**Product**
A floor-standing six-axis robot for arc welding, complete with wire feeder and torch.

**Who needs it**
Fabricators that run their own welding cells and keep them in repair. Their main stoppages are torn cables, torch collisions and positions lost after a shutdown.

**Targets**
- 800 robots a year.
- Payload 6 kg, torch included. The tool loads the roll and bend axes with up to 10 N m each, and the twist axis with 5 N m.
- Reach of at least 1,500 mm from the waist axis to the wrist centre.
- Serves tables 800 mm high on either side; the waist turns at least ±150°.
- At least 200°/s on the three main axes and 360°/s on the three wrist axes.
- Repeats a position within ±0.1 mm.
- Stands on no more than 800 × 800 mm of floor and weighs no more than 350 kg.
- Welds at 350 A, 80% duty, with 1.2 mm wire from a drum beside the robot.

**Repair and safety**
- Cables must not catch on fixtures near the work.
- A torch collision stops the robot.
- A runaway main axis is caught without breaking a major piece.
- A worn torch neck is changed without re-teaching.
- Positions survive a four-week shutdown without mains.
- Robot safety to ISO 10218-1.

**Must fit**
- Existing controller cabinet: 200 V three-phase, 3,400 W of axis motors in all.
- Existing robot mounts: four M16 on a 370 mm circle.
- Existing tools: six M4 on a 43 mm circle, 55 mm pilot, 4 mm dowel.

**Environment**
Spatter, grinding dust and welding current close to the signal wires.

**Maker**
A machine builder. It cannot finish gear teeth after hardening.

---

**Where the arm has to stand**

The tables fix the height. With the foot on the floor, the shoulder would be 355 mm up, well under an 800 mm table. I put the foot 400 mm up on a welded pedestal, which brings the shoulder to 755 mm. The floor plate is 680 × 700 mm.

The shoulder lies 135 mm ahead of the waist and the upper arm is 625 mm long. The forearm runs 915 mm along a line 188 mm above the elbow. Reach is 135 + 625 + √(188² + 915²) = 1,694 mm.

For the holding loads I estimate the upper arm at 17 kg, the elbow with its feeder at 20, the forearm at 10 and the wrist with torch at 5. I hang the full 6 kg on top, so the torch counts twice. Stretched out level, the shoulder holds 9.81 × (17×0.31 + 20×0.65 + 10×1.17 + 5×1.6 + 6×1.73), about 475 N m. The same sum at the elbow gives 171 N m. I reckon with 180, because the elbow's own worst pose is tilted a little and loads it slightly more.

**What goes through the arm, and what cannot**

Cables that snag are the buyer's first complaint, so the torch cable should run inside the forearm. The roll joint leaves a 26 mm bore. A 70 mm² torch cable takes 16 mm of it, and five leads and an earth wire lie beside it. A 10 mm wire conduit would fill the rest on its own. The wire therefore runs outside, from a feeder behind the elbow, in an arch over the forearm. That conduit can still catch. Bringing it inside takes wider bores and a heavier forearm, and the elbow has only 5 N m to spare, so before release the buyer must say whether the fixtures clear the arch. If they don't, the forearm must grow and the elbow get a stronger motor, with watts taken from the waist's, since the six already use up the 3,400 W.

Wrist motors at the elbow would need drive shafts through the same bore. I put both 100 W motors in the front forearm, about 208 and 295 mm behind the bend axis, with belts. Two motors of 0.8 kg at roughly 0.7 and 0.6 m cost the elbow about 10 N m.

The waist has the same conflict. A motor on its axis would block the way for power, signal, welding cable, gas and air. The motor stands 82 mm to one side and drives a hollow reducer through an 18:64 gear pair. The lines pass up a fixed tube.

**Six drives**

- Waist: 1,000 W at 119:1, rated 450 N m, peak 1,200. At full reach I estimate 69 kg m², so the peak gives 17 rad/s², of which the roll unit's bearing allows 9 at full load.
- Shoulder: 1,400 W at 121:1, rated 600 N m against 475.
- Elbow: 600 W at 121:1, rated 185 N m against 180. This is the thinnest margin.
- Roll: 200 W, belt and 50:1 strain wave unit, 28 N m against about 11.
- Bend: 100 W, likewise, 13 N m against 10 from the tool and about 1 from the wrist itself.
- Twist: 100 W through belt, bevel and spur gears, 36:1, 10 N m against 5.

The main joints use cycloidal reducers with their own main bearings. The shoulder and elbow motors turn fastest: 225°/s is 37.5 rpm, times 121 is 4,540 rpm, of 5,000 allowed.

The roll unit's bearing carries everything ahead of it, about 125 N m at rest of 258 allowed. The next size does not fit the 136 mm barrel, so the controller limits the main axes' acceleration at full load. Stretched out level, each rad/s² adds about 22 N m from the waist, sideways, 20 from the shoulder or 12 from the elbow. Alone, the waist gets 9 rad/s², the shoulder 6 and the elbow 10, which keeps the whole below 250 N m. Moving together, they get less. Once the arm is weighed these limits must be set again, and the brakes, which act at any speed, matched to them.

The wrist hangs on the bend reducer from one side. That leaves the other side open for the torch cable. The twist drive passes through the bend pivot, so the two axes are coupled, and bend must be zeroed first.

**Gears without finishing after hardening**

The large waist gear is tempered 42CrMo4 with only its teeth induction hardened, so the cold body holds them round. With the motor in a tight pilot I would have to allow 0.2 mm of backlash for play and movement. At a 64 mm pitch radius, behind 33.5:1 and at 1,694 mm, that is 0.16 mm, or ±0.08 mm at the wrist. So the motor's spigot has 0.2 mm of room all round, and the mesh is set. The loose motor is pressed toward the gear while both turn. From the tightest place it is drawn back 0.07 mm by a dial gauge and screwed down, which leaves 2 × 0.07 × tan 20° = 0.05 mm there. Elsewhere round the gears I expect up to about 0.1 mm more, so 0.15 mm, or ±0.06 mm at the wrist. The teeth push with 1,200/(33.5 × 0.064) = 560 N at most, which the motor's four M8 screws hold by friction. A new motor is set the same way. In the twist drive the pinion's bearings sit 0.3 mm off centre in a cartridge, which is turned to set the mesh. I expect about 6 arcmin of play to remain there. The end of the contact tip lies only some 22 mm off the twist axis, so this moves it about 0.04 mm.

**Catching a runaway**

On the waist, a hardened pin under the turret meets a 24 mm post in the base. The post is meant to bend. Its plastic moment is 24³/6 × 750 MPa = 1.73 kN m. The estimated 535 J of an overrun bends it 535/1,730 = 0.31 rad, or 18°, at about 28 kN. A motor still driving at its peak takes 1,200 N m off the post's 28,000 × 0.16 = 4,480 and makes that about 24°, so the notch beside the post must be widened. A bent post is drawn out warm and replaced. Grey iron could split round the sockets, so base and turret are ductile iron. As the post hardens, the walls may locally reach an estimated 370 MPa, above their 320 MPa yield; the sockets must be made deeper, and then this needs a test. At full reach the post slows the arm at about 28,000 × 0.16/69 = 65 rad/s², and the controller's limit is no help there. At 22 N m for each, the roll unit's bearing gets some 1,400 N m, of 258 allowed, so on paper it fails. Before the same test the waist needs a stop that yields over a longer way, or the roll unit a stronger bearing. Shoulder and elbow have polyurethane stops, still to be sized: stretched out at 225°/s, the arm brings the shoulder's ½ × 54.5 × 3.93² = 420 J. The buffers there are only 20 mm high and stop it far too hard for the roll unit's bearing, so they too must yield over a longer way, unless that bearing is made strong enough. The wrist axes have only the controller's limits.

A shock sensor between flange and torch opens the stop chain. All six axis motors have spring brakes.

**Making 800 a year**

The links are hollow, with bosses, ribs and bored seats. Welded links would distort just where the reducers sit. Permanent dies would suit a larger run. I choose sand castings, cored where they are hollow: ductile iron for base and turret, A356 for the links above them. They need draft, cored openings and machined pads that stand proud of the skin. Edges where a cut runs into cast skin are deburred by hand.

The pedestal is a square tube welded between laser-cut plates. Feeder bracket and flat lids are laser-cut too, welded or bent where needed. Hubs, sleeves and flanges are turned. Cable clamps are grooved acetal. Motors, reducers, belts, bearings, feeder, valves and shock sensor are bought.

**Cables that can be changed**

Power and signal harnesses plug into a box on the turret. A separate arm harness runs from there to a round plug outside the elbow hatch, so this harness comes off without opening the elbow. Its plug in the box is wider than the gland there, and is fitted once the cable is through. Lines loop round shoulder and elbow. In the waist they twist over about 0.48 m: 170° over that is 354°/m, against 360 for torsion cable. There is almost nothing to spare, so their bow in the base must be made longer.

The welding path is insulated from the robot throughout, but the feeder itself is live, with bare brass fittings and screw heads, and must not be touched while welding. Before release an insulating enclosure must cover all of these. Its ways for wire, leads and air tubes have to be worked out, and the feed motor's heating inside it has to be tested. The feeder stands on a plastic pad with its screws in bushes. At 80% duty the cable carries 350 × √0.8 = 313 A, or 4.5 A/mm².

**Putting it together**

The turret is built up with its reducer and motor, and the waist mesh is set on the bench. Then the turret is put on the base and screwed from below. Cable tube, connector panel and battery board follow, and the base's cables are laid before its floor closes them in. The base is then pinned to the pedestal. Shoulder drive, upper arm, elbow, roll hub and forearm go on in that order. The wrist is built and meshed on the bench. The other cables, feeder and torch come last. In service, greasing, belt tension, battery and arm harness are reached through covers or from outside. The cables in the base lie on a floor that comes out only with the robot off its pedestal. Since torn cables are a main stoppage, a way to it through the pedestal has to be found.

**Check against the brief**

Of the things that I ask for before release, the model still lacks above all the feeder's insulating enclosure, the torch cable's guards and the changes to the stops.

- Payload and tool moments: met on paper at roll, bend and twist. The elbow, at 180 of 185 N m, stays open until its load is weighed, together with the torch cable's guards.
- Reach: met, 1,694 mm.
- Tables and waist: met, ±170°. With the torch pointing down at a table, the wrist still reaches 135 + √(1,559² − 505²) = 1,610 mm.
- Speed: met, 225°/s on the main axes and at least 425°/s on the wrist.
- Repeatability: to be tested, and in doubt at full stretch. Even with their mesh set, the waist gears alone may use ±0.06 mm at the wrist. With the torch pointing straight out, its tip lies about 460 mm further, and there they may use ±0.08 mm. That leaves little for the other joints, so the play that remains has to be measured.
- Floor space: met, 680 × 700 mm. Mass: met by estimate, 288 kg.
- 350 A at 80%: to be tested for heating. The feeder takes 1.2 mm wire. The wrist's encoder leads share the roll bore with the torch cable, so interference has to be tested too.
- Snagging: missed. The wire conduit is outside, and so are the torch cable beside the front forearm and its last loop to the torch. Smooth guards must cover both stretches of that cable before release, the one round the loop carried by the torch alone, so that the shock sensor can still give way; their room at the wrist's limits and their weight on the elbow have to be worked out. The loops at shoulder and elbow stand out too, so I must ask the buyer about fixtures there.
- Collision stop: provided, trip force to be tested.
- Runaway: missed on paper at the roll unit's bearing; the stops must be changed as above, then tested.
- Neck change: a keyed plug fits one way only, held by two screws; return accuracy to be tested.
- Shutdown: met by estimate. A lithium cell of 8.5 Ah at 0.6 mA lasts 14,000 hours.
- ISO 10218-1: missed as long as the feeder's live parts lie bare; the rest is to be assessed.
- Supply, foot and tool flange: met; the six axis motors add up to 3,400 W. The foot takes four M16 on 370 mm; the flange has six M4 on 43 mm, a 55 mm pilot and a 4 mm dowel hole.
- 800 a year: the processes suit it; not costed.
- Spatter and dust: not shown. The gear rooms are sealed, but the elbow motor's pocket is open and needs a cover, and the torch cable's guards must withstand spatter.

design.py (build123d, millimetres) builds the pieces and their assembly, and ends with product, the parts list, where each made piece names the folder of its shop programs. Its other words: bodies: what moves as one, the first standing still; joins: how the copies of a body hold; joints: a tree, each at 0 in the pose drawn; stops: copies that meet at the end of a range; couples: gears, screws, belts and cables; cables: drawn only; order: each copy with the way it comes from, and how far; show: about six seconds of the product at work; stands: false if it is held, hung or bolted down; mounted: what a wall, door or bench holds; along: threaded on before the wire is fixed; in_place: wound, tied or threaded where it sits; yearly: how many are made in a year; spec: the ratings, loads, sizes and flows of such a product; drives: what moves each axis; tools: tool points with their payload; unit: two parts of one bought reducer or screw. Part 1 of 7:

FILE: design.py
"""Six-axis arc welding robot with a long hollow forearm, wire feeder and torch, on its pedestal."""

import math
from collections import namedtuple
from dataclasses import dataclass
from functools import cache

from build123d import *


# Each link above the turret is drawn from the side: X along it, Y across it, Z along its pivot toward the motors' side.

# ---- Axes
FOOT_Z = 400  # floor to the robot's foot
SHOULDER_AHEAD, SHOULDER_UP = 135, 355  # J2 from J1 and from the foot
UPPER_ARM = 625  # J2 to J3
ROLL_UP = 188  # J3 to the J4 line
FOREARM = 915  # J3 to J5, along J4
FLANGE = 104  # J5 to the tool flange
ARM_RISE, FOREARM_RISE = 41, 26.3  # of upper arm and forearm above level
PAYLOAD = 6
LIMITS = {"waist": (-170, 170), "shoulder": (-90, 155), "elbow": (-85, 180), "roll": (-190, 190), "bend": (-130, 110), "twist": (-220, 220)}
POSE = {"waist": -90, "shoulder": ARM_RISE - 90, "elbow": ARM_RISE + FOREARM_RISE - 90, "roll": 0, "bend": -90, "twist": 0}

# ---- Fits and threads
PLAY = 0.04  # comes off a spigot that slides into its H7 bore
PITCH = {3: 0.5, 4: 0.7, 5: 0.8, 6: 1, 8: 1.25, 10: 1.5, 12: 1, 16: 2, 32: 1.5, 36: 1.5}  # coarse; only the torch's M12, the glands' M32 and the harness socket's M36 are fine
CLEARANCE = {3: 3.4, 4: 4.5, 5: 5.5, 6: 6.6, 8: 9, 10: 11, 16: 18}
COUNTERBORE = {3: 6.5, 4: 8, 5: 10, 6: 11, 8: 15, 10: 18}
HEAD = {3: (5.5, 2.5), 4: (7, 3), 5: (8.5, 4), 6: (10, 5), 8: (13, 6), 10: (16, 8), 16: (24, 14)}  # ISO 4762: across the head, key
DOWELS = {4: 10, 6: 16, 8: 20}  # ISO 2338: diameter, length; half of each stands in either piece
DIAMOND_TIGHT, DIAMOND = 0.02, (0.4, 0.7)  # a diamond pin's shank over its hole; half diagonals of its head, in diameters
EDGE_BREAK, EDGE_SINK = 0.5, 1.5  # chamfer on cut edges that a hand meets; how deep the chamfer mill's tip runs beside them
BEND_K = 0.43  # neutral layer on the brake
BLEND = 3  # where a cast boss meets its wall
MARK_W = 1  # milled zero marks: the two of a joint line up at its zero

# ---- End stops, met 1 to 3 degrees beyond the controller's limits
STOP_PIN, STOP_CAP, STOP_CAP_BORE = (16, 45), (26, 22), 19  # steel pin with a polyurethane cap, on J3: diameter, length
BUFFER, BUFFER_STUD = (30, 20), (8, 14)  # polyurethane buffers, on J2
# On J1 a hardened pin meets a tough post, which bends at its root in an overrun and is then replaced. Its plastic moment is 1.73 kN m at 750 MPa:
# the 535 J of arm, payload and rotor at full reach and speed bend it 18 degrees, with 28 kN at the pin, in 7 degrees of the waist.
# Base and turret are ductile iron, EN-GJS-500-7, so that the sockets of post and pin outlast the post.
WAIST_STOP_R, WAIST_PIN_ANGLE, WAIST_STOP_PIN, WAIST_STOP_CAP = 160, 146, (20, 45), (25, 22)
STOP_POST_D, STOP_POST_ROOT, STOP_POST_SUNK, STOP_NOTCH = 24, 70, 45, (32, 28)  # its notch: width, and room to lean into
FORWARD_BUFFER, FORWARD_LEAN, BACKWARD_BUFFER = (-108, 106, 206), 55, (44, 120, 235)  # their seats on the turret, which face the upper arm's flanks
ELBOW_PIN, STRIKER_Z, STRIKER_T, STRIKER_SCREWS = (506, 15), -47, 12, [(-117, 41), (-132, 59)]

# ---- Pedestal
FLOOR_PLATE, FLOOR_T, FLOOR_R = (680, 700), 20, 20
ANCHOR_X, ANCHOR_Y, ANCHOR_HOLE, ANCHORS = 300, 315, 16, 6  # holes along each edge
SOLE_PLATE, SOLE_BOLTS, TOP_PLATE, PLATE_T, PLATE_R = (380, 400), (314, 334), 316, 16, 10
COLUMN, COLUMN_WALL, COLUMN_R = 220, 6, 12
TOP_T, TOP_STOCK = 18, 2  # the top plate is faced after welding
COLUMN_H = FOOT_Z - FLOOR_T - PLATE_T - TOP_T
COLUMN_WINDOW, COLUMN_WINDOW_R, COLUMN_WINDOW_Z = (84, 60), 15, 228

# ---- Base
FOOT, FOOT_T, FOOT_PCD, FOOT_PAD, FOOT_RELIEF = 300, 23, 370, 65, 5
DRUM_D, DRUM_H = 282, 149
DECK_UNDER, DECK_TOP = 58, 76
BOX_W, BOX_NECK, BOX_START, BOX_END, BOX_H = 260, 210, 146, 290, 118  # connector box at the rear; its neck passes between the foot screws
FOOT_DOWELS = [(100, 138), (-138, -100)]  # a round pin and a diamond pin
CABLE_FLOOR_D, CABLE_FLOOR_T, CABLE_FLOOR_PCD, COUNTERSINK = 246, 4, 266, 9.2  # the waist's cable loop slides on it
BASE_CLAMP_AT, BASE_CLAMP_L = (0, 186, 36), 136  # holds the loop's fixed end, under the hatch
GREASE_WAY_R, GREASE_WAY_ANGLE, GREASE_WAY, GREASE_WAY_SEAL, OUTLET_Z = 47, 157.5, 6, 12, 66  # old grease leaves the waist reducer at its bottom
PANEL_Z, PANEL, PANEL_T, PANEL_SCREWS = 61, (246, 98), 5, (230, 84)
HATCH_Y, HATCH, HATCH_SCREWS = 214, (140, 108), (126, 94)
BOARD, BOARD_HOLES, BOARD_T = (90, 64), (80, 54), 1.6
BOARD_PLUGS = [(10 * k - 27, -23) for k in range(6)]
CELL_AT, CELL_H, CELL_HOLES, CELL_HOLE = (-28, 13), 29, [(11.9, 0), (43.7, 0)], 3.8  # C holder, Bulgin BX0036
SHEET_T, GASKET_T, BUSH_HOLE, GLAND, GLAND_AF = 2, 1.5, 30, 32, 36  # lids and their gasket; holes for cable bushes; thread and hexagon of the cable glands
NUT_H, LUG_T, LUG_WASHER, LUG_BARREL, LUG_TURN = 8, 4, (16.5, 30, 3), (26, 36), 220  # on the welding socket's stem; the barrel's distance from it, and its length
O_RING_CORD, O_RING_GROOVE, O_RING_FACE = 2, (1.6, 2.7), 1.5  # squeezed 20% in a groove (depth, width), 25% on a face
THIN_CORD, THIN_GROOVE = 1.5, (1.25, 2)  # in wrist and torch, squeezed 17%
SOCKETS, SOCKET_CUTOUT, SOCKET_SCREWS = [(-80, 0), (-5, 0)], (35, 65), (32, 83)  # on the panel: housings of size 10 B, 57 wide over their levers
INLETS, UNION_HOLE = {"weld": (78, 0), "gas": (42, 18), "air": (42, -18)}, 16.4  # on the panel
WELD_HOLE, WELD_KEYS = 24.4, (30, 6)  # the welding socket sits in an insulating bush with two keys: over both, and their width

# ---- Turret
WAIST_SEAT = 126  # the reducer's flange
TURRET_PARTING, TURRET_TOP, GEAR_ROOF = 158, 196, 182
WAIST_MODULE, WAIST_PINION, WAIST_GEAR, WAIST_GEAR_Z = 2, 18, 64, 154
WAIST_CENTRES, WAIST_MOTOR_ANGLE, WAIST_MOTOR_Z = WAIST_MODULE * (WAIST_PINION + WAIST_GEAR) / 2, 263, 216
UPRIGHT_Y, UPRIGHT_R, APRON_R, APRON_WALL, EYE_T = (0, 66), 93, 140, 14, 16
SHOULDER_MOTOR_Y, SHOULDER_SEAT = -4, 42
JUNCTION_X, JUNCTION, JUNCTION_MOUTH, JUNCTION_TOP, JUNCTION_SCREWS = 107, (98, 120), (80, 96), 234, (78, 96)
TERMINALS_AT, TERMINALS, TERMINALS_H, TERMINAL_SCREWS = (132, -1, 185), (22, 36), 47, 60  # at the rear wall, over 30 from clamp, gland and boot
BOX_PORTS_X = 122  # gland of the arm harness, and boot of the motor leads
PLUG_H, PLUG_NOSE, PLUG_BODY, PLUG_L = 34, 5, 9, 24  # harness plugs, with the hood in which their cores fan out
TURRET_CLAMP, TURRET_EARTH = (20, 92, 214), (60, 68, 196)
BOX_CLAMP_AT, BOX_CLAMP_SCREWS, BOX_CLAMP_H = (82, 0, 205), 46, 21  # holds the harnesses before the terminal block
HARNESSES = {"power": (-7, 16), "signal": (9, 11)}  # place across that clamp, diameter
LIFTING_Y, LIFTING_T, LIFTING_SCREWS = -143, 8, [(1, 204), (31, 204)]
SHELF, SHELF_AT, SHELF_SCREWS = (84, 20), (3.5, LIFTING_Y - LIFTING_T - 10, 172), [(32 * k, 0) for k in (-1, 0, 1)]  # along the lifting bracket's foot

# ---- Upper arm
ARM_FACE, ARM_PARTING, ARM_BACK, ARM_WALL = -72, -112, -152, 9
ARM_OUTLINE = [(0, 0, 94), (300, 1905, 2000), (UPPER_ARM, 0, 70), (340, 935, -900)]
ARM_HOLES = [(277, -33, 48), (398, -31, 48), (506, -20, 44)]  # the core's prints leave them
ARM_SEAT, ARM_WEB, ARM_PADS = -77, -93, -155  # reducer face, screw heads, covers and clamps
HUB_POCKET, HUB_RELIEF, HUB_SEAL, HUB_COVER, HUB_COVER_PCD = 108, 50, 54, 130, 119
ARM_CLAMPS, CLAMP_SCREWS, CLAMP_H, CLAMP_T = [(212, -26), (430, -25)], 80, 28, 15
CLAMPED = {"weld": (27, 16), "gas": (13, 8), "air": (4, 6), "earth": (-3.5, 4.5), "harness": (-20, 20)}  # place across the clamp, diameter
BASE_LINES = {line: (x, (HARNESSES | CLAMPED)[line][1]) for line, x in (("power", 54), ("signal", 20), ("air", -14), ("gas", -26), ("weld", -54))}  # likewise in the base
CLAMP_NIP = 0.6  # each groove is so much shallower than its line
ARM_EARTH = (320, -30)
COUPLING_AT, COUPLING_TURN, COUPLING_SCREWS, COUPLING_H, COUPLING_L = (261, -69), 104, 30, 35, 58  # the wire conduit from the drum slides through here; its dark sleeve ends so far on
COUPLING_EYE, COUPLING_RIM, COUPLING_AHEAD = 30, 10, 12  # bore and rim of the eye, which stands clear of the screws

# ---- Elbow housing
ELBOW_R, ELBOW_FACE, ELBOW_BACK, ELBOW_HUB, ELBOW_WALL = 74, 62, -46, -68, 8
ELBOW_OUTLINE = [(0, 0, ELBOW_R), (6, 88, -10), (-26, 140, 22), (-54, 188, 22), (-146, 186, 22), (-146, 87, 22)]
ELBOW_SEAT, ELBOW_MOTOR_Z, MOTOR_POCKET = -44, -10, 116
ROLL_SEAT, ROLL_REAR, ROLL_D = -170, -48, 136
LEAD_COVER = [(-50, 100, 22), (-32, 112, 17), (-62, 182, 20), (-80, 182, 19), (-70, 142, 33)]
LEAD_COVER_Z, LEAD_COVER_H, LEAD_COVER_SCREWS = 68, 28, [(-84, 188), (-50, 88)]
SIDE_PLATE_AT, SIDE_PLATE, SIDE_PLATE_R, SIDE_PLATE_Z, SIDE_PLATE_SCREWS = (-135, 180), (54, 106), 5, 71, (40, 92)
HATCH_AT, MOTOR_HATCH, MOTOR_HATCH_Z, MOTOR_HATCH_T = (-84, 113), (160, 80), -58, 3
MOTOR_HATCH_SCREWS = [(-156, 82), (-156, 145), (-10, 92), (-10, 142)]
HATCH_WASHER = (4.3, 8, 0.8)  # toothed: it bites through the coat, and earths the hatch across its gasket
HARNESS_AT, GROMMET_AT, GROMMET_HOLE, GROMMET_LEAN = (-126, 126), (-96, 98), 30, (0.4, 0, 1)
TRUNK, TRUNK_BORE, TRUNK_END, TRUNK_NUT = 36, 30, -84, (41, 5)  # the connector block's round socket, which passes through the hatch
TRUNK_RING, TRUNK_INSERT, TRUNK_PLUG_L = 14, 8, 48  # its plug: coupling ring, back of the insert, and end of the shell
MOTOR_BUSH_HOLE, MOTOR_BUSH_ANGLE, MOTOR_BUSH_Z, MOTOR_BUSH_LEAN = 25, 150, 36, (0.3, -0.8, 1)  # to the elbow motor's open pocket
# Each line has a tight hole of its own in the slit rubber bushes: across, up, diameter
SUPPLY_HOLES = {line: (x, y, CLAMPED[line][1]) for line, x, y in (("weld", 0, -5), ("gas", 5, 7), ("air", -4, 9))}
LEAD_HOLES = {"earth": (10, 4, 3.5), "bend power": (-1, -4, 5), "bend encoder": (5, 1, 4), "twist power": (-1, 3, 5), "twist encoder": (6, -6, 4), "sensor": (4, 8, 4), "feeder": (-9, 0, 8), "valves": (-4, -10, 5)}
MOTOR_HOLES = {"power": (-3.5, 0, 7), "encoder": (4.5, 0, 5)}
LEDGE_Z, ELBOW_EARTH, CONNECTOR_SCREWS = -48, (-154, 96), [(-154, 110), (-154, 131)]  # under the hatch
CONNECTOR_AT, CONNECTOR, CONNECTOR_Z = (-116, 131), (60, 30), (-50, -24)  # where the leads plug in
STAY_AT, STAY_SCREWS = (-132, 262, 0), (22, 30)
AUXILIARY_AT, AUXILIARY_SCREWS = (5, -75, 4), (70, 30)
ROLL_BELT_X, ROLL_MOTOR_X, ROLL_MOTOR_Z, ROLL_BRACKET_Z, ROLL_BRACKET_T = -131, -118, 12, 54, 4
ROLL_BRACKET_SCREWS = [(-137, 92), (-137, 114)]

# ---- Forearm, from the J4 line
HUB_FACE, TUBE_FLANGE, TUBE_END, BEAM_FLANGE = -208, -224, -533, -556
TUBE_D, TUBE_BORE, TUBE_END_D, HUB_D, HUB_PCD, HUB_PILOT, BEAM_PCD, BEAM_PILOT = 84, 70, 142, 134, 120, 78, 112, 100
# x, bottom, top, inner face, radius of the inner edges
BEAM_ROWS = [(-FOREARM, -41, 43, -55, 8), (-860, -32, 47, -54, 8), (-812, -26, 54, -49, 9), (-742, -25, 60, -12, 14), (-680, -24, 63, -10, 15), (-600, -36, 65, -10, 15), (-550, -40, 65, -10, 15)]
BEAM_PARTING, BEAM_BACK, BEAM_DECK, BEAM_WALL, BEAM_NOSE_R, BEAM_INNER = -75, -98, -102, 5, 49, -53
BEND_SEAT, BELT_RISE, BEND_BELT_Z, TWIST_BELT_Z, COVER_H = -72, 5, -113, -127.5, 39
COVER_OUTLINE = [(0, 0, 39), (110, -433, -400), (190, -18, 20), (339, -24, 14), (339, 24, 14)]  # along the belts
COVER_SCREWS = [(60, 0), (145, 0), (340, 0)]
PLATE_SCREWS, MOTOR_PLATE_T = [(-42, 0), (41, 24), (41, -24)], 3
CABLE_MOUTH, LEAD_HOLE = (0, 11, 38), (-7, -34, 20)  # y, z, diameter in the front flange
GUIDE_AT, GUIDE_SCREWS, GUIDE_LEGS, GUIDE_R, GUIDE_T, GUIDE_W = (-775, 3, -16), 16, (26, 14, 72, 24), 13, 6, 12

# ---- Wrist, measured down the tool axis from J5
EAR_BACK, EAR_FACE, EAR_R, PINION_Z = -50, -15, 36, -32
EAR_PILOT, PILOT_RING_T, QUILL_FLANGE_T, SLEEVE_SEAT, SLEEVE_SCREWS = 52, 4, 2.5, 29, 36
WRIST_TOP, WRIST_FACE, BEARING_TOP, BEARING_W, CAP_T, WRIST_D, WRIST_PCD = 40, 68, 76, 10, 12, 86, 78
TWIST_BEARING = (45, 70)
JOURNAL, BEARING_SEAT, BEARING_SHOULDER, FLAT_AT = 6.005, 14.995, 12.5, 2.5  # k5 and K6 for bearings 696; flats for set screws
CARTRIDGE_D, ECCENTRIC = 18, 0.3  # the pinion's bearings lie off centre in a cartridge, which is turned to set the mesh
HOUSING_SEAL, HOUSING_FOOT, HOUSING_FOOT_T = (33, 12.5), (43.5, 16.5), 6  # O-ring and foot of the bearing housing: radii round the axis and round the pinion
QUILL_O_RING = 49  # outside
CLAMP_GAP = 0.2  # stays open beside a bearing ring, so that the screws clamp the ring
TOOL_PILOT, TOOL_PCD, TOOL_BORE, GEAR_PCD = 55, 43, 30, 37.5
TWIST_MODULE, TWIST_PINION, TWIST_GEAR, TWIST_SHIFT = 0.8, 12, 68, 0.35
BEVEL_MODULE, BEVEL_PINION, BEVEL_WHEEL = 1, 16, 24
# Off each gear of a pair. J1's mesh is set by sliding the motor, and J6's by the eccentric.
WAIST_BACKLASH, TWIST_BACKLASH, BEVEL_BACKLASH = 0.05, 0.03, 0.02
WAIST_SLIDE = 0.2  # room all round the waist motor's spigot; the pinion seal's lip follows that far

# ---- Torch and feeder
INSULATOR_T, BRACKET_T, BRACKET_PCD, TORCH_TILT = 14, 8, 68, 18
BRACKET_BEND, SENSOR_OUT, SENSOR_D, SENSOR_L, SENSOR_SCREWS = 56, 94, 40, 86, 22
TORCH_OUT, HOLDER_T, HOLDER_WALL, HANDLE_D, HOLDER_DOWN = 48, 15, 6, 40, 62  # torch axis from the sensor's; holder below the torch's top
HANDLE_KEYWAY = 2  # depth; a pin in the holder stands in it, and clocks the torch
NECK_D, NECK_BORE, NECK_START, NECK_STRAIGHTS, NECK_R, NECK_BEND = 15, 10, 102, (91, 35), 60, 27
NOZZLE_D = 18  # and the neck, over its insulating sleeve
FEEDER_AT, FEEDER_TILT, FEEDER_SCREWS, WIRE_LINE = (77, 246), -24, [(50, -120), (100, -110)], (-15, 20)
POST_Z, POST_T, FEEDER_ARM_T, FEEDER_ARM_BEND = -24, 8, 8, (68, 13)
FEEDER_PAD_T, BOLT_BUSH = 4, (12, 20, 4)  # insulating pad under the feeder; bushes of its screws: spigot, collar, collar's height
VALVE_AT, VALVE_SCREWS = (166, -4), 56
AIR_TUBE, TIES_AT, TIE_W = 6, [(292, 78, -4, 52), (294, 234, 6, 138)], 4  # ties round the four air tubes: place and heading
STAY_RISE, STAY_LEGS, STAY_D, STAY_R, STAY_T = 28, (32, 262, 20), 14, 28, 6
CLIP_AT, CLIP_TILT = (-314, 401), -20  # on the wire conduit
THICK_BEND_R = 12  # inside radius in 8 mm plate

# ---- Drives
Servo = namedtuple("Servo", "watts torque square pcd screw spigot shaft shaft_l key stator brake cap cap_d socket grams")
WAIST_SERVO = Servo(1000, 4.8, 110, 130, 8, 95, 16, 55, 5, 96, 32, 37, 86, 76, 6500)
SHOULDER_SERVO = Servo(1400, 6.7, 110, 130, 8, 95, 19, 45, 6, 122, 32, 37, 82, 102, 8200)
ELBOW_SERVO = Servo(600, 1.9, 80, 90, 5, 70, 14, 30, 5, 88, 28, 30, 64, 102, 3100)
ROLL_SERVO = Servo(200, 0.64, 60, 70, 4, 50, 11, 25, 0, 54, 26, 20, 44, 67, 1300)
WRIST_SERVO = Servo(100, 0.32, 60, 70, 4, 50, 8, 32, 0, 38, 21, 18, 42, 49, 800)
KEYWAYS = {5: (3, 2.3), 6: (3.5, 2.8)}  # DIN 6885, by the square key's side: depth in the shaft and in the hub
# Cycloidal reducers: from the flange's seat, the output face lies "out" ahead and the case ends "back" behind
Cycloid = namedtuple("Cycloid", "ratio flange flange_t pcd screw count body back out hub hub_pcd hub_screw hub_count bore")
WAIST_REDUCER = Cycloid(33.5, 222, 22, 204, 8, 8, 182, 22, 50, 150, 118, 10, 8, 54)
SHOULDER_REDUCER = Cycloid(121, 166, 18, 152, 6, 12, 136, 18, 35, 120, 84, 10, 8, 30)
ELBOW_REDUCER = Cycloid(121, 133, 16, 122, 5, 12, 110, 16, 33, 94, 68, 8, 6, 24)
# Rotary shaft seals, DIN 3760: shaft, outside, width
TUBE_SEAL, PINION_SEAL, SHOULDER_SEAL, ELBOW_SEAL, FLANGE_SEAL = (50, 72, 8), (45, 62, 8), (28, 40, 7), (22, 35, 7), (TOOL_PILOT, 68, 8)
QUILL_SEAL = (8, 12, 3)
# Hollow strain wave units, sizes 25 and 17
Wave = namedtuple("Wave", "ratio flange flange_t pcd screw count body back out hub hub_pcd hub_screw hub_count bore shaft end end_d end_pcd")
ROLL_REDUCER = Wave(50, 115, 9, 102, 4, 12, 90, 27.5, 21, 76, 57, 4, 12, 29, 35, 33.5, 42, 35.5)
BEND_REDUCER = Wave(50, 84, 7, 74, 3, 12, 64, 28.5, 20, 54, 40, 3, 12, 19, 24, 35.5, 32, 25.5)
WAVE_RECESS = (5, 2)  # in the output face: so much wider than the shaft, and its depth
BELT_PITCH, BELT_W, PULLEY_W = 3, 9, 13  # HTD 3M
Belt = namedtuple("Belt", "driven driver teeth")
ROLL_BELT, BEND_BELT, TWIST_BELT = Belt(56, 44, 100), Belt(44, 36, 179), Belt(64, 15, 237)


# ---- Needle bearing HK0810, next to the twist pinion's teeth
NEEDLE_BEARING_BORE = 8  # shaft diameter, inside the needles
NEEDLE_BEARING_OD = 12  # outside diameter, once pressed in
NEEDLE_BEARING_L = 10  # width
NEEDLE_BEARING_NEEDLE = 1.5  # needle diameter
NEEDLE_BEARING_N = 15  # needles
NEEDLE_BEARING_WALL = 0.5  # cup wall

# ---- Grease nipple, DIN 71412 A
GREASE_NIPPLE_D = 6  # thread, major diameter
GREASE_NIPPLE_DEEP = 5.5  # length of the thread
GREASE_NIPPLE_AF = 7  # hexagon, across flats
GREASE_NIPPLE_BODY = 3  # height of the hexagon
GREASE_NIPPLE_ANGLE = 0  # the head's lean from the thread's axis
GREASE_NIPPLE_Z = 3  # height at which the head's axis leaves the thread's
GREASE_NIPPLE_OUT = 0  # along the head's axis to its foot
GREASE_NIPPLE_HEAD = 6.5  # diameter of the head's bead, which the coupler grips

# ======== Places

WAYS = {"+X": Vector(1, 0, 0), "-X": Vector(-1, 0, 0), "+Y": Vector(0, 1, 0), "-Y": Vector(0, -1, 0), "+Z": Vector(0, 0, 1), "-Z": Vector(0, 0, -1)}
ORIGIN = (0, 0, 0)


def plane(at, up):
    return Plane(origin=at, x_dir=WAYS["+Y" if up[1] == "X" else "+X"], z_dir=WAYS[up])


def seat(at, up, turn=0):
    return plane(at, up).location * Rot(0, 0, turn)


def polar(r, angle):
    return r * math.cos(math.radians(angle)), r * math.sin(math.radians(angle))


def ring(at, up, d, count, start=0):
    """A bolt circle."""
    return [plane(at, up).from_local_coords(polar(d / 2, start + 360 * k / count)) for k in range(count)]


def grid(at, up, size):
    """The four corners of a bolt rectangle."""
    return [plane(at, up).from_local_coords((i * size[0] / 2, j * size[1] / 2)) for i, j in ((-1, -1), (1, -1), (1, 1), (-1, 1))]


def level(spots, z):
    return [(x, y, z) for x, y in spots]


def pitch_radius(teeth):
    return teeth * BELT_PITCH / (2 * math.pi)


def centres(belt):
    """The distance between the pulleys at which a belt is taut."""
    big, small, length = pitch_radius(belt.driven), pitch_radius(belt.driver), belt.teeth * BELT_PITCH
    free = length - math.pi * (big + small)
    return (free + math.sqrt(free**2 - 8 * (big - small) ** 2)) / 4


WAIST_MOTOR_AT = polar(WAIST_CENTRES, WAIST_MOTOR_ANGLE)
ROLL_BELT_LEAN = math.degrees(math.asin(ROLL_MOTOR_Z / centres(ROLL_BELT)))
ROLL_MOTOR_Y = ROLL_UP - polar(centres(ROLL_BELT), ROLL_BELT_LEAN)[0]
BELT_LINE = Pos(-FOREARM, 0, 0) * Rot(0, 0, BELT_RISE)


def along_belts(p, q=0, z=0):
    return tuple((BELT_LINE * Pos(p, q, z)).position)


# ======== Outlines and bodies


def contour(circles, inset=0):
    """An outline of arcs (x, y, r), anticlockwise, joined by their tangents; a negative radius is a hollow."""
    arcs = [(Vector(x, y), r - inset) for x, y, r in circles]
    if len(arcs) == 1:
        with BuildSketch() as disc:
            with Locations(arcs[0][0]):
                Circle(arcs[0][1])
        return disc.sketch
    tangents = []
    for (a, ra), (b, rb) in zip(arcs, arcs[1:] + arcs[:1]):
        heading = math.atan2((b - a).Y, (b - a).X) + math.asin((ra - rb) / (b - a).length)
        outward = Vector(math.sin(heading), -math.cos(heading))
        tangents.append((a + outward * ra, b + outward * rb))
    with BuildSketch() as outline:
        with BuildLine():
            for (start, end), (following, _) in zip(tangents, tangents[1:] + tangents[:1]):
                Line(start, end)
                TangentArc(end, following, tangent=end - start)
        make_face()
    return outline.sketch


def oblong(size, r, at=(0, 0)):
    """The corner arcs of a rounded rectangle."""
    return [(at[0] + i * (size[0] / 2 - r), at[1] + j * (size[1] / 2 - r), r) for i, j in ((-1, -1), (1, -1), (1, 1), (-1, 1))]


def slab(circles, levels, on=Plane.XY):
    """An outline lofted through levels (height, inset): draft and chamfers of a cast body."""
    with BuildPart() as body:
        for height, inset in levels:
            with BuildSketch(on.offset(height)):
                add(contour(circles, inset))
        loft(ruled=True)
    return body.part


def broken(profile):
    """The corners (r, z) of a half section that is given as (diameter, z) or (diameter, z, chamfer)."""
    points, corners = [Vector(p[0] / 2, p[1]) for p in profile], []
    for k, (given, point) in enumerate(zip(profile, points)):
        ends = [point + (other - point).normalized() * given[2] for other in (points[k - 1], points[(k + 1) % len(points)])] if len(given) > 2 else [point]
        corners += [(end.X, end.Y) for end in ends]
    return corners


def turned(profile, at=ORIGIN, up="+Z"):
    """A half section revolved about an axis."""
    on = plane(at, up)
    with BuildPart() as body:
        with BuildSketch(Plane(on.origin, on.x_dir, -on.y_dir)):
            with BuildLine():
                Polyline(*broken(profile), close=True)
            make_face()
        revolve(axis=Axis(on.origin, on.z_dir))
    return body.part


def boss(d, z0, z1, at=ORIGIN, up="+Z", draft=0):
    """A round of diameter d at z1 that widens toward z0 by its draft."""
    return turned([(0, z0), (d + 2 * abs(z1 - z0) * math.tan(math.radians(draft)), z0), (d, z1), (0, z1)], at, up)


def block(size, r, z0, z1, at=ORIGIN, up="+Z", draft=0):
    """A rounded block of that size at z1 that widens toward z0 by its draft."""
    return slab(oblong(size, r), [(z0, -abs(z1 - z0) * math.tan(math.radians(draft))), (z1, 0)], plane(at, up))


def gabled(body, x0, x1, parting=0):
    """A body that lies along X in the mould, cut to length with draft on both ends."""
    with BuildPart() as drafted:
        with BuildSketch(Plane.XZ):
            Polygon((x0 + 1, parting - 150), (x1 - 1, parting - 150), (x1 + 2, parting), (x1 - 1, parting + 150), (x0 + 1, parting + 150), (x0 - 2, parting), align=None)
        extrude(amount=300, both=True)
        add(body, mode=Mode.INTERSECT)
    return drafted.part


def faired(rows, count=16):
    """Rows at even steps, on curves that pass through the given ones and never overshoot them."""
    rates = [[(v - u) / (b[0] - a[0]) for u, v in zip(a, b)] for a, b in zip(rows, rows[1:])]
    slopes = [rates[0], *([2 * p * q / (p + q) if p * q > 0 else 0 for p, q in zip(a, b)] for a, b in zip(rates, rates[1:])), rates[-1]]
    for i in range(count):
        x = rows[0][0] + (rows[-1][0] - rows[0][0]) * i / (count - 1)
        k = max(j for j in range(len(rows) - 1) if rows[j][0] <= x)
        h = rows[k + 1][0] - rows[k][0]
        t = (x - rows[k][0]) / h
        yield [(1 + 2 * t) * (1 - t) ** 2 * a + t * (1 - t) ** 2 * h * p + t * t * (3 - 2 * t) * b + t * t * (t - 1) * h * q for a, b, p, q in zip(rows[k], rows[k + 1], slopes[k], slopes[k + 1])]


def folded(flat, thickness, radius, bends):
    """A flat blank bent across X at each (x, angle); a positive angle folds up."""
    place, start = Location(), -1000
    with BuildPart() as sheet:
        for x, angle in [*bends, (1000, 0)]:
            allowance = math.radians(abs(angle)) * (radius + BEND_K * thickness)
            end = x - allowance / 2
            with BuildSketch(mode=Mode.PRIVATE) as leg:
                add(flat)
                with Locations(((start + end) / 2, 0)):
                    Rectangle(end - start, 2000, mode=Mode.INTERSECT)
            flange = extrude(leg.sketch, thickness, dir=(0, 0, 1), mode=Mode.PRIVATE)
            add(place * flange)
            if angle:
                pivot = Vector(end, 0, thickness + radius if angle > 0 else -radius)
                add(place * revolve(flange.faces().sort_by(Axis.X)[-1], Axis(pivot, (0, -angle, 0)), abs(angle), mode=Mode.PRIVATE))
                place, start = place * Pos(pivot) * Rot(0, -angle, 0) * Pos(-pivot) * Pos(-allowance, 0, 0), end + allowance
    return sheet.part


def past_bend(thickness, radius, x, angle):
    """Where the flat's frame lies for what is beyond a bend."""
    allowance = math.radians(abs(angle)) * (radius + BEND_K * thickness)
    pivot = Vector(x - allowance / 2, 0, thickness + radius if angle > 0 else -radius)
    return Pos(pivot) * Rot(0, -angle, 0) * Pos(-pivot) * Pos(-allowance, 0, 0)


def half_tooth(module, teeth, shift, backlash, r):
    """Half the angle that a 20 degree involute tooth takes at radius r."""
    pressure, pitch_r = math.radians(20), module * teeth / 2
    local = math.acos(min(pitch_r * math.cos(pressure) / r, 1))
    thickness = module * (math.pi / 2 + 2 * shift * math.tan(pressure)) - backlash
    return math.degrees(thickness / (2 * pitch_r) + math.tan(pressure) - pressure - math.tan(local) + local)


Teeth = namedtuple("Teeth", "module teeth shift backlash start end")


def cut_teeth(gear):
    """Hobs the part being built; a gap lies on +X."""
    module, teeth, shift, backlash, start, end = gear
    root, tip = module * (teeth / 2 + shift - 1.25), module * (teeth / 2 + shift + 1.1)
    foot = max(module * teeth / 2 * math.cos(math.radians(20)), root)
    flank = [polar(r, 180 / teeth - half_tooth(module, teeth, shift, backlash, r)) for r in (foot, (foot + tip) / 2, tip)]
    floor = polar(root, 180 / teeth - half_tooth(module, teeth, shift, backlash, foot))
    with BuildSketch() as gap:
        with BuildLine():
            ThreePointArc(*flank)
            if foot > root:
                Line(floor, flank[0])
            mirror(about=Plane.XZ)
            Line(floor, (floor[0], -floor[1]))
            Polyline(flank[2], (tip + module, 0), (flank[2][0], -flank[2][1]))
        make_face()
    with BuildSketch(Plane.XY.offset(start)) as gaps:
        with PolarLocations(0, teeth):
            add(gap.sketch)
    extrude(gaps.sketch, end - start, dir=(0, 0, 1), mode=Mode.SUBTRACT)


# ======== Machined features: each piece lists them once, for its model and for its programs

DRILL_POINT, JOBBER_POINT = 0.18, 0.3  # of the diameter: at 140 degrees, and at 118 on the drill press and before a reamer


@dataclass
class Cut:
    kind: str  # face, pocket, slot and track (as wide as their mill), slit (sawn), bore, spot (flat-bottomed), drill, ream, tap or edge (a chamfer)
    name: str
    up: str  # the side that the tool comes from
    spots: list  # on the face where it starts
    size: object  # diameter, thread, or (length, width)
    depth: float = 0
    over: float = 0  # stock that may stand above the spots
    cored: float = 0  # diameter that is open already
    island: float = 0  # diameter of a spigot that stays
    fit: bool = False  # H7, with a lead-in
    through: bool = False
    r: float = 0  # a pocket's corners
    tilt: Location = None  # of the drill jig, for holes that are slanted
    point: float = DRILL_POINT
    path: list = None  # the outline that a track or an edge follows
    mouth: bool = False  # the edge is that of an opening
    short: float = 1  # a reamer stops so far short of the drill's cone

    def seats(self):
        return [(self.tilt or Location()) * seat(spot, self.up) for spot in self.spots]


LEAD_IN = 0.6


def tap_drill(thread):
    return round(thread - PITCH[thread] + 0.001, 1)


def ream_drill(d):
    return round(d - 0.1, 1)


def cutter(cut):
    """What a feature takes away, at the origin."""
    d, low, top = cut.size, -cut.depth, cut.over
    if cut.kind in ("face", "pocket"):
        return block(cut.size, cut.r or 0.5, low, top)
    if cut.kind in ("slot", "slit"):
        with BuildPart() as slot:
            with BuildSketch(Plane.XY.offset(low)):
                SlotOverall(max(d), min(d), rotation=90 * (d[1] > d[0]))
            extrude(amount=top - low)
        return slot.part
    if cut.kind == "track":
        with BuildPart() as track:
            with BuildSketch(Plane.XY.offset(low)):
                add(contour(cut.path, -d / 2))
                add(contour(cut.path, d / 2), mode=Mode.SUBTRACT)
            extrude(amount=top - low)
        return track.part
    if cut.kind == "edge":
        side = -1 if cut.mouth else 1
        tip = side * (d + low)
        bevel, wall = slab(cut.path, [(low, tip), (top, side * (d + top))]), slab(cut.path, [(low, tip - side * d), (top, tip - side * d)])
        with BuildPart() as edge:
            add(bevel if cut.mouth else wall)
            add(wall if cut.mouth else bevel, mode=Mode.SUBTRACT)
        return edge.part
    if cut.kind == "tap" and not cut.through:
        core, end = tap_drill(d), low - 3 * PITCH[d]
        return turned([(0, top), (d, top), (d, low), (core, low), (core, end), (0, end - DRILL_POINT * core)])
    if cut.kind == "ream" and not cut.through:
        core, end = ream_drill(d), low - cut.short
        return turned([(0, top), (d, top), (d, low), (core, low), (core, end), (0, end - JOBBER_POINT * core)])
    if cut.island:
        return turned([(cut.island - 2 * LEAD_IN, top), (d, top), (d, low), (cut.island, low), (cut.island, -LEAD_IN)])
    mouth = [(d + 2 * LEAD_IN, 0), (d, -LEAD_IN)] if cut.fit else [(d, top)]
    return turned([(0, mouth[0][1]), *mouth, (d, low), (0, low - cut.point * d * (cut.kind == "drill" and not cut.through))])


def machine(cuts):
    """Cuts the features into the part being built."""
    if cuts:
        add([place * tool for cut in cuts for tool in cutter(cut).solids() for place in cut.seats()], mode=Mode.SUBTRACT)


def female(cuts):
    """The tapped holes among the features."""
    return [{"male": False, "d": c.size, "pitch": PITCH[c.size], "from": tuple(s.position), "to": tuple((s * Pos(0, 0, -c.depth)).position)} for c in cuts if c.kind == "tap" for s in c.seats()]


def dowel_holes(name, up, spots, d, tilt=None, **more):
    return Cut("ream", name, up, spots, d, DOWELS[d] / 2 + 0.5, tilt=tilt, **more)


def edge_break(name, up, spots, outline, mouth=False):
    return Cut("edge", name, up, spots, EDGE_BREAK, EDGE_SINK, over=EDGE_BREAK, path=outline, mouth=mouth)


def carrier_dowel(unit, at, up):
    """Between the first two screws of a reducer's carrier, whose face looks that way."""
    return plane(at, up).from_local_coords(polar(unit.hub_pcd / 2, 180 / unit.hub_count))


def plate(flat, thickness, cuts=()):
    with BuildPart() as part:
        extrude(flat, thickness, dir=(0, 0, 1))
        machine(cuts)
    return part.part


# ======== Base

STOP_POST_ANGLE = WAIST_PIN_ANGLE - POSE["waist"] - 180
STOP_POST_AT, GREASE_WAY_AT = polar(WAIST_STOP_R, STOP_POST_ANGLE), polar(GREASE_WAY_R, GREASE_WAY_ANGLE)


def stop_notch(wall=0):
    """The corner of the box's neck that is left out, so that the stop post can bend either way"""
    width, lean = STOP_NOTCH
    return slab(oblong((width, 4 * lean), 12, (WAIST_STOP_R, -lean)), [(STOP_POST_ROOT - wall, -wall), (BOX_H, -wall - 1.2)], Plane.XY.rotated((0, 0, STOP_POST_ANGLE)))


@cache
def base_skin():
    with BuildPart() as skin:
        add(slab(oblong((FOOT, FOOT), 10), [(FOOT_RELIEF, 0), (FOOT_T - 2, 0.4), (FOOT_T, 2.4)]))
        for corner in grid(ORIGIN, "+Z", (FOOT - FOOT_PAD, FOOT - FOOT_PAD)):
            add(slab(oblong((FOOT_PAD, FOOT_PAD), 10, tuple(corner)), [(-3, 0.3), (FOOT_RELIEF, 0)]))
        add(turned([(0, FOOT_T), (DRUM_D + 12, FOOT_T), (DRUM_D + 7, FOOT_T + 1.5), (DRUM_D + 5, FOOT_T + 5), (DRUM_D, DRUM_H, 2), (0, DRUM_H)]))
        for width, start, end in ((BOX_NECK, 74, HATCH_Y), (BOX_W, BOX_START + 12, BOX_END + 4.5)):  # connector box
            add(slab(oblong((width + 4, end - start), 8, (0, (start + end) / 2)), [(FOOT_RELIEF, 0), (BOX_H - 5, 2), (BOX_H - 2, 5)]))
        add(block(HATCH, 8, BOX_H - 4, BOX_H + 3, (0, HATCH_Y, 0), draft=3))
        add(boss(2 * STOP_POST_D - 2, FOOT_T - 2, STOP_POST_ROOT, (*STOP_POST_AT, 0), draft=1.2))
        add(stop_notch(), mode=Mode.SUBTRACT)
        add(turned([(0, DECK_TOP + 6), (168, DECK_TOP + 6), (176, DECK_TOP - 2), (252, DECK_TOP - 2, 5), (258, DRUM_H), (0, DRUM_H)]), mode=Mode.SUBTRACT)  # well for the reducer
    return skin.part


@cache
def base_room():
    """The cable room under the deck and in the connector box"""
    with BuildPart() as room:
        add(turned([(0, -15), (236, -15), (240, FOOT_RELIEF), (236, DECK_UNDER - 2, 6), (0, DECK_UNDER - 2)]))
        add(block((140, 36), 8, 90, 160, (0, 0, 35), "+Y"))
        add(block((BOX_NECK - 24, 90), 8, BOX_START, HATCH_Y, (0, 0, PANEL_Z - 1), "+Y"))
        add(block((BOX_W - 24, 90), 8, BOX_START + 26, BOX_END - 14, (0, 0, PANEL_Z - 1), "+Y"))
        add(block((PANEL[0] - 32, 72), 8, BOX_END - 20, BOX_END + 10, (0, 0, PANEL_Z), "+Y"))
        add(block((HATCH[0] - 30, HATCH[1] - 30), 8, BOX_H - 20, BOX_H + 25, (0, HATCH_Y, 0), draft=2))
        add(block((BASE_CLAMP_L + 4, CLAMP_T + 4), 3, 0, BASE_CLAMP_AT[2], (*BASE_CLAMP_AT[:2], 0), draft=2), mode=Mode.SUBTRACT)  # rib under the clamp
        add(boss(2 * STOP_POST_D, 0, STOP_POST_ROOT, (*STOP_POST_AT, 0)), mode=Mode.SUBTRACT)
        add(stop_notch(9), mode=Mode.SUBTRACT)
    return room.part


FOOT_BOLTS = ring((0, 0, FOOT_T - 2), "+Z", FOOT_PCD, 4, 45)
DECK_BOLTS = ring((0, 0, DECK_UNDER), "-Z", WAIST_REDUCER.hub_pcd, WAIST_REDUCER.hub_count)
EARTH_AT = (0, BOX_START, 75)  # behind the panel
TUBE_PCD, DRAINS = 68, ring((0, 0, DECK_UNDER - 2), "-Z", 210, 4, 45)
DECK_DOWEL = carrier_dowel(WAIST_REDUCER, (0, 0, DECK_TOP), "-Z")
ORIGIN_PIN, ORIGIN_PIN_R, ORIGIN_PIN_ANGLE = 6, 135, 120  # at the waist's zero a gauge pin drops through the turret into the base
FLOOR_SCREWS = ring((0, 0, FOOT_RELIEF), "+Z", CABLE_FLOOR_PCD, 4, 90)  # the first lies under the cables' way to the box
OUTLET_R = DRUM_D / 2 + 2

GREASE_OUTLET = Rot(0, 0, GREASE_WAY_ANGLE) * seat((OUTLET_R, 0, OUTLET_Z), "+X")


def base_holes():
    return [
        Cut("drill", "drains of the well", "-Z", DRAINS, 6.6, 19, through=True),
        Cut("tap", "earth screw", "+Y", [EARTH_AT], 5, 11),
        Cut("tap", "rear floor screw", "-Z", FLOOR_SCREWS[:1], 4, 12, through=True),
        Cut("tap", "floor screws", "-Z", FLOOR_SCREWS[1:], 4, 10),
        Cut("tap", "clamp screws", "+Z", ring(BASE_CLAMP_AT, "+Z", CLAMP_SCREWS, 2), 5, 14),
        Cut("drill", "grease way through the deck", "+Z", [ORIGIN], tap_drill(10), OUTLET_R - GREASE_WAY_R + GREASE_WAY / 2 + 1, tilt=GREASE_OUTLET, point=JOBBER_POINT),
        Cut("tap", "grease outlet", "+Z", [ORIGIN], 10, 13, tilt=GREASE_OUTLET),
    ]


def base_cuts():
    return [
        Cut("face", "foot pads", "-Z", grid(ORIGIN, "-Z", (FOOT - FOOT_PAD, FOOT - FOOT_PAD)), (FOOT_PAD + 2, FOOT_PAD + 2), over=3),
        Cut("drill", "foot holes", "-Z", ring(ORIGIN, "-Z", FOOT_PCD, 4, 45), CLEARANCE[16], FOOT_T, through=True),
        dowel_holes("foot dowels", "-Z", level(FOOT_DOWELS, 0), 8),
        Cut("bore", "underside of the deck", "-Z", [(0, 0, DECK_UNDER)], 142, over=2),
        Cut("bore", "seat of the cable tube", "-Z", [(0, 0, DECK_UNDER)], WAIST_REDUCER.bore, 25, fit=True),
        Cut("drill", "carrier screws", "-Z", DECK_BOLTS, CLEARANCE[10], 25, through=True),
        Cut("tap", "cable tube screws", "-Z", ring((0, 0, DECK_UNDER), "-Z", TUBE_PCD, 4, 45), 5, 10),
        Cut("bore", "top of the deck", "+Z", [(0, 0, DECK_TOP + 3)], 180, over=3, cored=50),
        Cut("bore", "pilot of the carrier", "+Z", [(0, 0, DECK_TOP + 3)], WAIST_REDUCER.hub, 3, cored=50, fit=True),
        dowel_holes("carrier dowel", "+Z", [DECK_DOWEL], 8),
        Cut("spot", "seat of the grease way's O-ring", "+Z", [(*GREASE_WAY_AT, DECK_TOP)], GREASE_WAY_SEAL, O_RING_FACE),
        Cut("drill", "grease way", "+Z", [(*GREASE_WAY_AT, DECK_TOP)], GREASE_WAY, DECK_TOP - OUTLET_Z - 1),
        Cut("ream", "socket of the stop post", "+Z", [(*STOP_POST_AT, STOP_POST_ROOT)], STOP_POST_D, STOP_POST_SUNK),
        Cut("ream", "origin pin hole", "+Z", [(*polar(ORIGIN_PIN_R, ORIGIN_PIN_ANGLE - POSE["waist"]), DRUM_H)], ORIGIN_PIN, 10),
        Cut("spot", "washer faces", "+Z", FOOT_BOLTS, 32, over=2),
        Cut("face", "hatch rim", "+Z", [(0, HATCH_Y, BOX_H)], (HATCH[0] + 4, HATCH[1] + 4), over=3),
        Cut("tap", "hatch screws", "+Z", grid((0, HATCH_Y, BOX_H), "+Z", HATCH_SCREWS), 4, 8),
        Cut("face", "panel rim", "+Y", [(0, BOX_END, PANEL_Z)], (BOX_W + 8, BOX_H), over=5),
        Cut("tap", "panel screws", "+Y", grid((0, BOX_END, PANEL_Z), "+Y", PANEL_SCREWS), 5, 9.5),
    ]


def make_base():
    with BuildPart() as base:
        add(base_skin())
        add(base_room(), mode=Mode.SUBTRACT)
        machine(base_holes() + base_cuts())
    return base.part


# ======== Turret


def on_shoulder(y):
    return (-SHOULDER_AHEAD, y, SHOULDER_UP)


TABLE_UNDER, WAIST_PIN = DRUM_H + 3, polar(WAIST_STOP_R, WAIST_PIN_ANGLE)
FORWARD_SEAT = Pos(FORWARD_BUFFER) * Rot(0, -FORWARD_LEAN, 0)


def apron_cone(r):
    with BuildPart() as cone:
        for z, shift in ((TURRET_PARTING + 6, 0), (280, -44)):
            with BuildSketch(Plane.XY.offset(z)):
                with Locations((shift, 0)):
                    Circle(r)
        loft()
    return cone.part


@cache
def turret_skin():
    near, far = UPRIGHT_Y
    with BuildPart() as apron:  # sweeps from the upright round the front of the table
        add(apron_cone(APRON_R))
        add(apron_cone(APRON_R - APRON_WALL), mode=Mode.SUBTRACT)
        with BuildSketch(Plane.XZ.offset(-12)):
            Polygon((-178, 160), (-46, 160), (-46, 184), (-100, 226), (-178, 268), align=None)
        extrude(amount=170, mode=Mode.INTERSECT)
    with BuildPart() as skin:
        add(turned([(0, GEAR_ROOF - 3), (130, GEAR_ROOF - 3), (134, 146), (174, 146), (176, WAIST_SEAT - 3), (224, WAIST_SEAT - 3), (227, TABLE_UNDER, 3), (DRUM_D + 5, TABLE_UNDER),
                    (DRUM_D + 6, TURRET_PARTING), (DRUM_D + 5, 174, 3), (230, 180), (170, TURRET_TOP - 2), (84, TURRET_TOP - 2), (80, TURRET_TOP), (0, TURRET_TOP)]))  # table
        upright = [(-152, 182, 12), (-48, 182, 12), (-SHOULDER_AHEAD, SHOULDER_UP, UPRIGHT_R), (-265, 200, -100)]
        add(slab(upright, [(-far, 5), (-far + 5, 0), (-near - 8, 0), (-near - 2.5, 2.5), (-near, 8)], Plane.XZ))
        add(block((116, 116), 14, -4, 3 - SHOULDER_MOTOR_Y, on_shoulder(0), "-Y"))  # shoulder motor's pad
        fillet(skin.edges(Select.NEW), BLEND)
        add(apron.part)
        add(slab(oblong((118, 119), 8, (WAIST_MOTOR_AT[0], LIFTING_Y + 56.5)), [(TURRET_PARTING, 0), (WAIST_MOTOR_Z + 3, 1.2)]))  # waist motor's pad
        add(block(JUNCTION, 24, TURRET_PARTING, JUNCTION_TOP + 3, (JUNCTION_X, 0, 0), draft=1.2))  # junction box
        add(block(JUNCTION_MOUTH, 15, TERMINALS_AT[2] + 2, JUNCTION_TOP + 3, (JUNCTION_X, 0, 0), draft=-2), mode=Mode.SUBTRACT)
        add(block((CLAMP_T, BOX_CLAMP_SCREWS + 14), 4, TERMINALS_AT[2], BOX_CLAMP_AT[2] + 2, (*BOX_CLAMP_AT[:2], 0), draft=2))  # pad for the harness clamp
        add(block((CLAMP_T + 4, BOX_CLAMP_SCREWS + 12), 4, TERMINALS_AT[2], BOX_CLAMP_AT[2] - 7, (BOX_CLAMP_AT[0] - 11, 0, 0), draft=2))  # which runs into the wall
        for width, angle, top in ((56, 222, 199), (34, 235, 186)):  # stepped lug on the table's rim
            add(slab(oblong((24, width), 4, (139, 0)), [(TURRET_PARTING, 0), (top - 3, 1), (top, 3)], Plane.XY.rotated((0, 0, angle))))
        add(slab([(WAIST_STOP_R, 0, 21), (WAIST_STOP_R - 24, 0, 36)], [(TABLE_UNDER, 0.3), (TURRET_PARTING, 0), (172, 0.5), (188, 8)], Plane.XY.rotated((0, 0, WAIST_PIN_ANGLE))))  # ear for the stop pin
        add(boss(BUFFER[0] + 1, TURRET_PARTING, BACKWARD_BUFFER[2] + 3, (*BACKWARD_BUFFER[:2], 0), draft=1))  # posts for the shoulder's buffers
        add(block((24, 20), 4, TURRET_PARTING + 14, TURRET_CLAMP[2] - 2, (BACKWARD_BUFFER[0], TURRET_CLAMP[1] + 12, 0), draft=1.5))  # web from that post to the clamp's pad
        add(block((44, BUFFER[0] + 4), 12, TURRET_PARTING, FORWARD_BUFFER[2] + 15, (FORWARD_BUFFER[0] + 11, FORWARD_BUFFER[1], 0), draft=1.2).split(Plane(FORWARD_SEAT), Keep.BOTTOM))
        add(boss(16, TURRET_PARTING + 14, TURRET_EARTH[2] + 2, (*TURRET_EARTH[:2], 0), draft=3))
        add(block((CLAMP_SCREWS + 16, 18), 6, TURRET_PARTING + 14, TURRET_CLAMP[2] + 3, (*TURRET_CLAMP[:2], 0), draft=1.5))  # pad for the cable clamp
        with BuildSketch(Plane.YZ.offset(-SHOULDER_AHEAD)):  # lifting eye
            with Locations((far / 2, SHOULDER_UP + UPRIGHT_R - 2)):
                SlotOverall(56, 42, rotation=90)
        extrude(amount=EYE_T / 2, both=True)
        fillet(skin.edges(Select.NEW), BLEND)
        add(boss(SHOULDER_REDUCER.body - 8, SHOULDER_SEAT - 17, far, on_shoulder(0), "+Y"), mode=Mode.SUBTRACT)  # cored for the reducer
        add(block((86, 50), 14, 18, far, (-96, 0, 229), "+Y", draft=-3), mode=Mode.SUBTRACT)  # pocket in the upright's foot
        add(boss(SHOULDER_REDUCER.flange - 6, SHOULDER_SEAT + 3, far, on_shoulder(0), "+Y"), mode=Mode.SUBTRACT)
    return skin.part


WAIST_CASE_TURN = WAIST_MOTOR_ANGLE - 22.5  # the pinion lies between two screws
SHOULDER_NIPPLES = [(-SHOULDER_AHEAD + x, 1, SHOULDER_UP + z) for x, z in (polar(SHOULDER_REDUCER.body / 2, angle) for angle in (70, 160))]
WAIST_NIPPLES = [polar(52, 40), polar(52, 195)]  # inlets: the grease passes down through the reducer to the plug in the base
JUNCTION_WINDOW_Z, JUNCTION_EARTH = 213, (JUNCTION_X - 5, -26, TERMINALS_AT[2])
JUNCTION_OUTLET, JUNCTION_GLAND = [(BOX_PORTS_X, side * (JUNCTION[1] / 2 - 1.5), JUNCTION_WINDOW_Z) for side in (-1, 1)]
ENTRY_AT, ENTRY = (JUNCTION_X - JUNCTION[0] / 2 + 4.5, 0, JUNCTION_TOP), (12, 38, 34)  # the harnesses are laid in from above, with their plugs on


def turret_holes():
    return [Cut("tap", "buffer", "+Z", [ORIGIN], BUFFER_STUD[0], BUFFER_STUD[1] + 2, tilt=FORWARD_SEAT),
            Cut("drill", "lifting eye", "-X", [(-SHOULDER_AHEAD - EYE_T / 2 - BLEND, UPRIGHT_Y[1] / 2, SHOULDER_UP + UPRIGHT_R + 9)], 16, EYE_T + 2 * BLEND, through=True)]
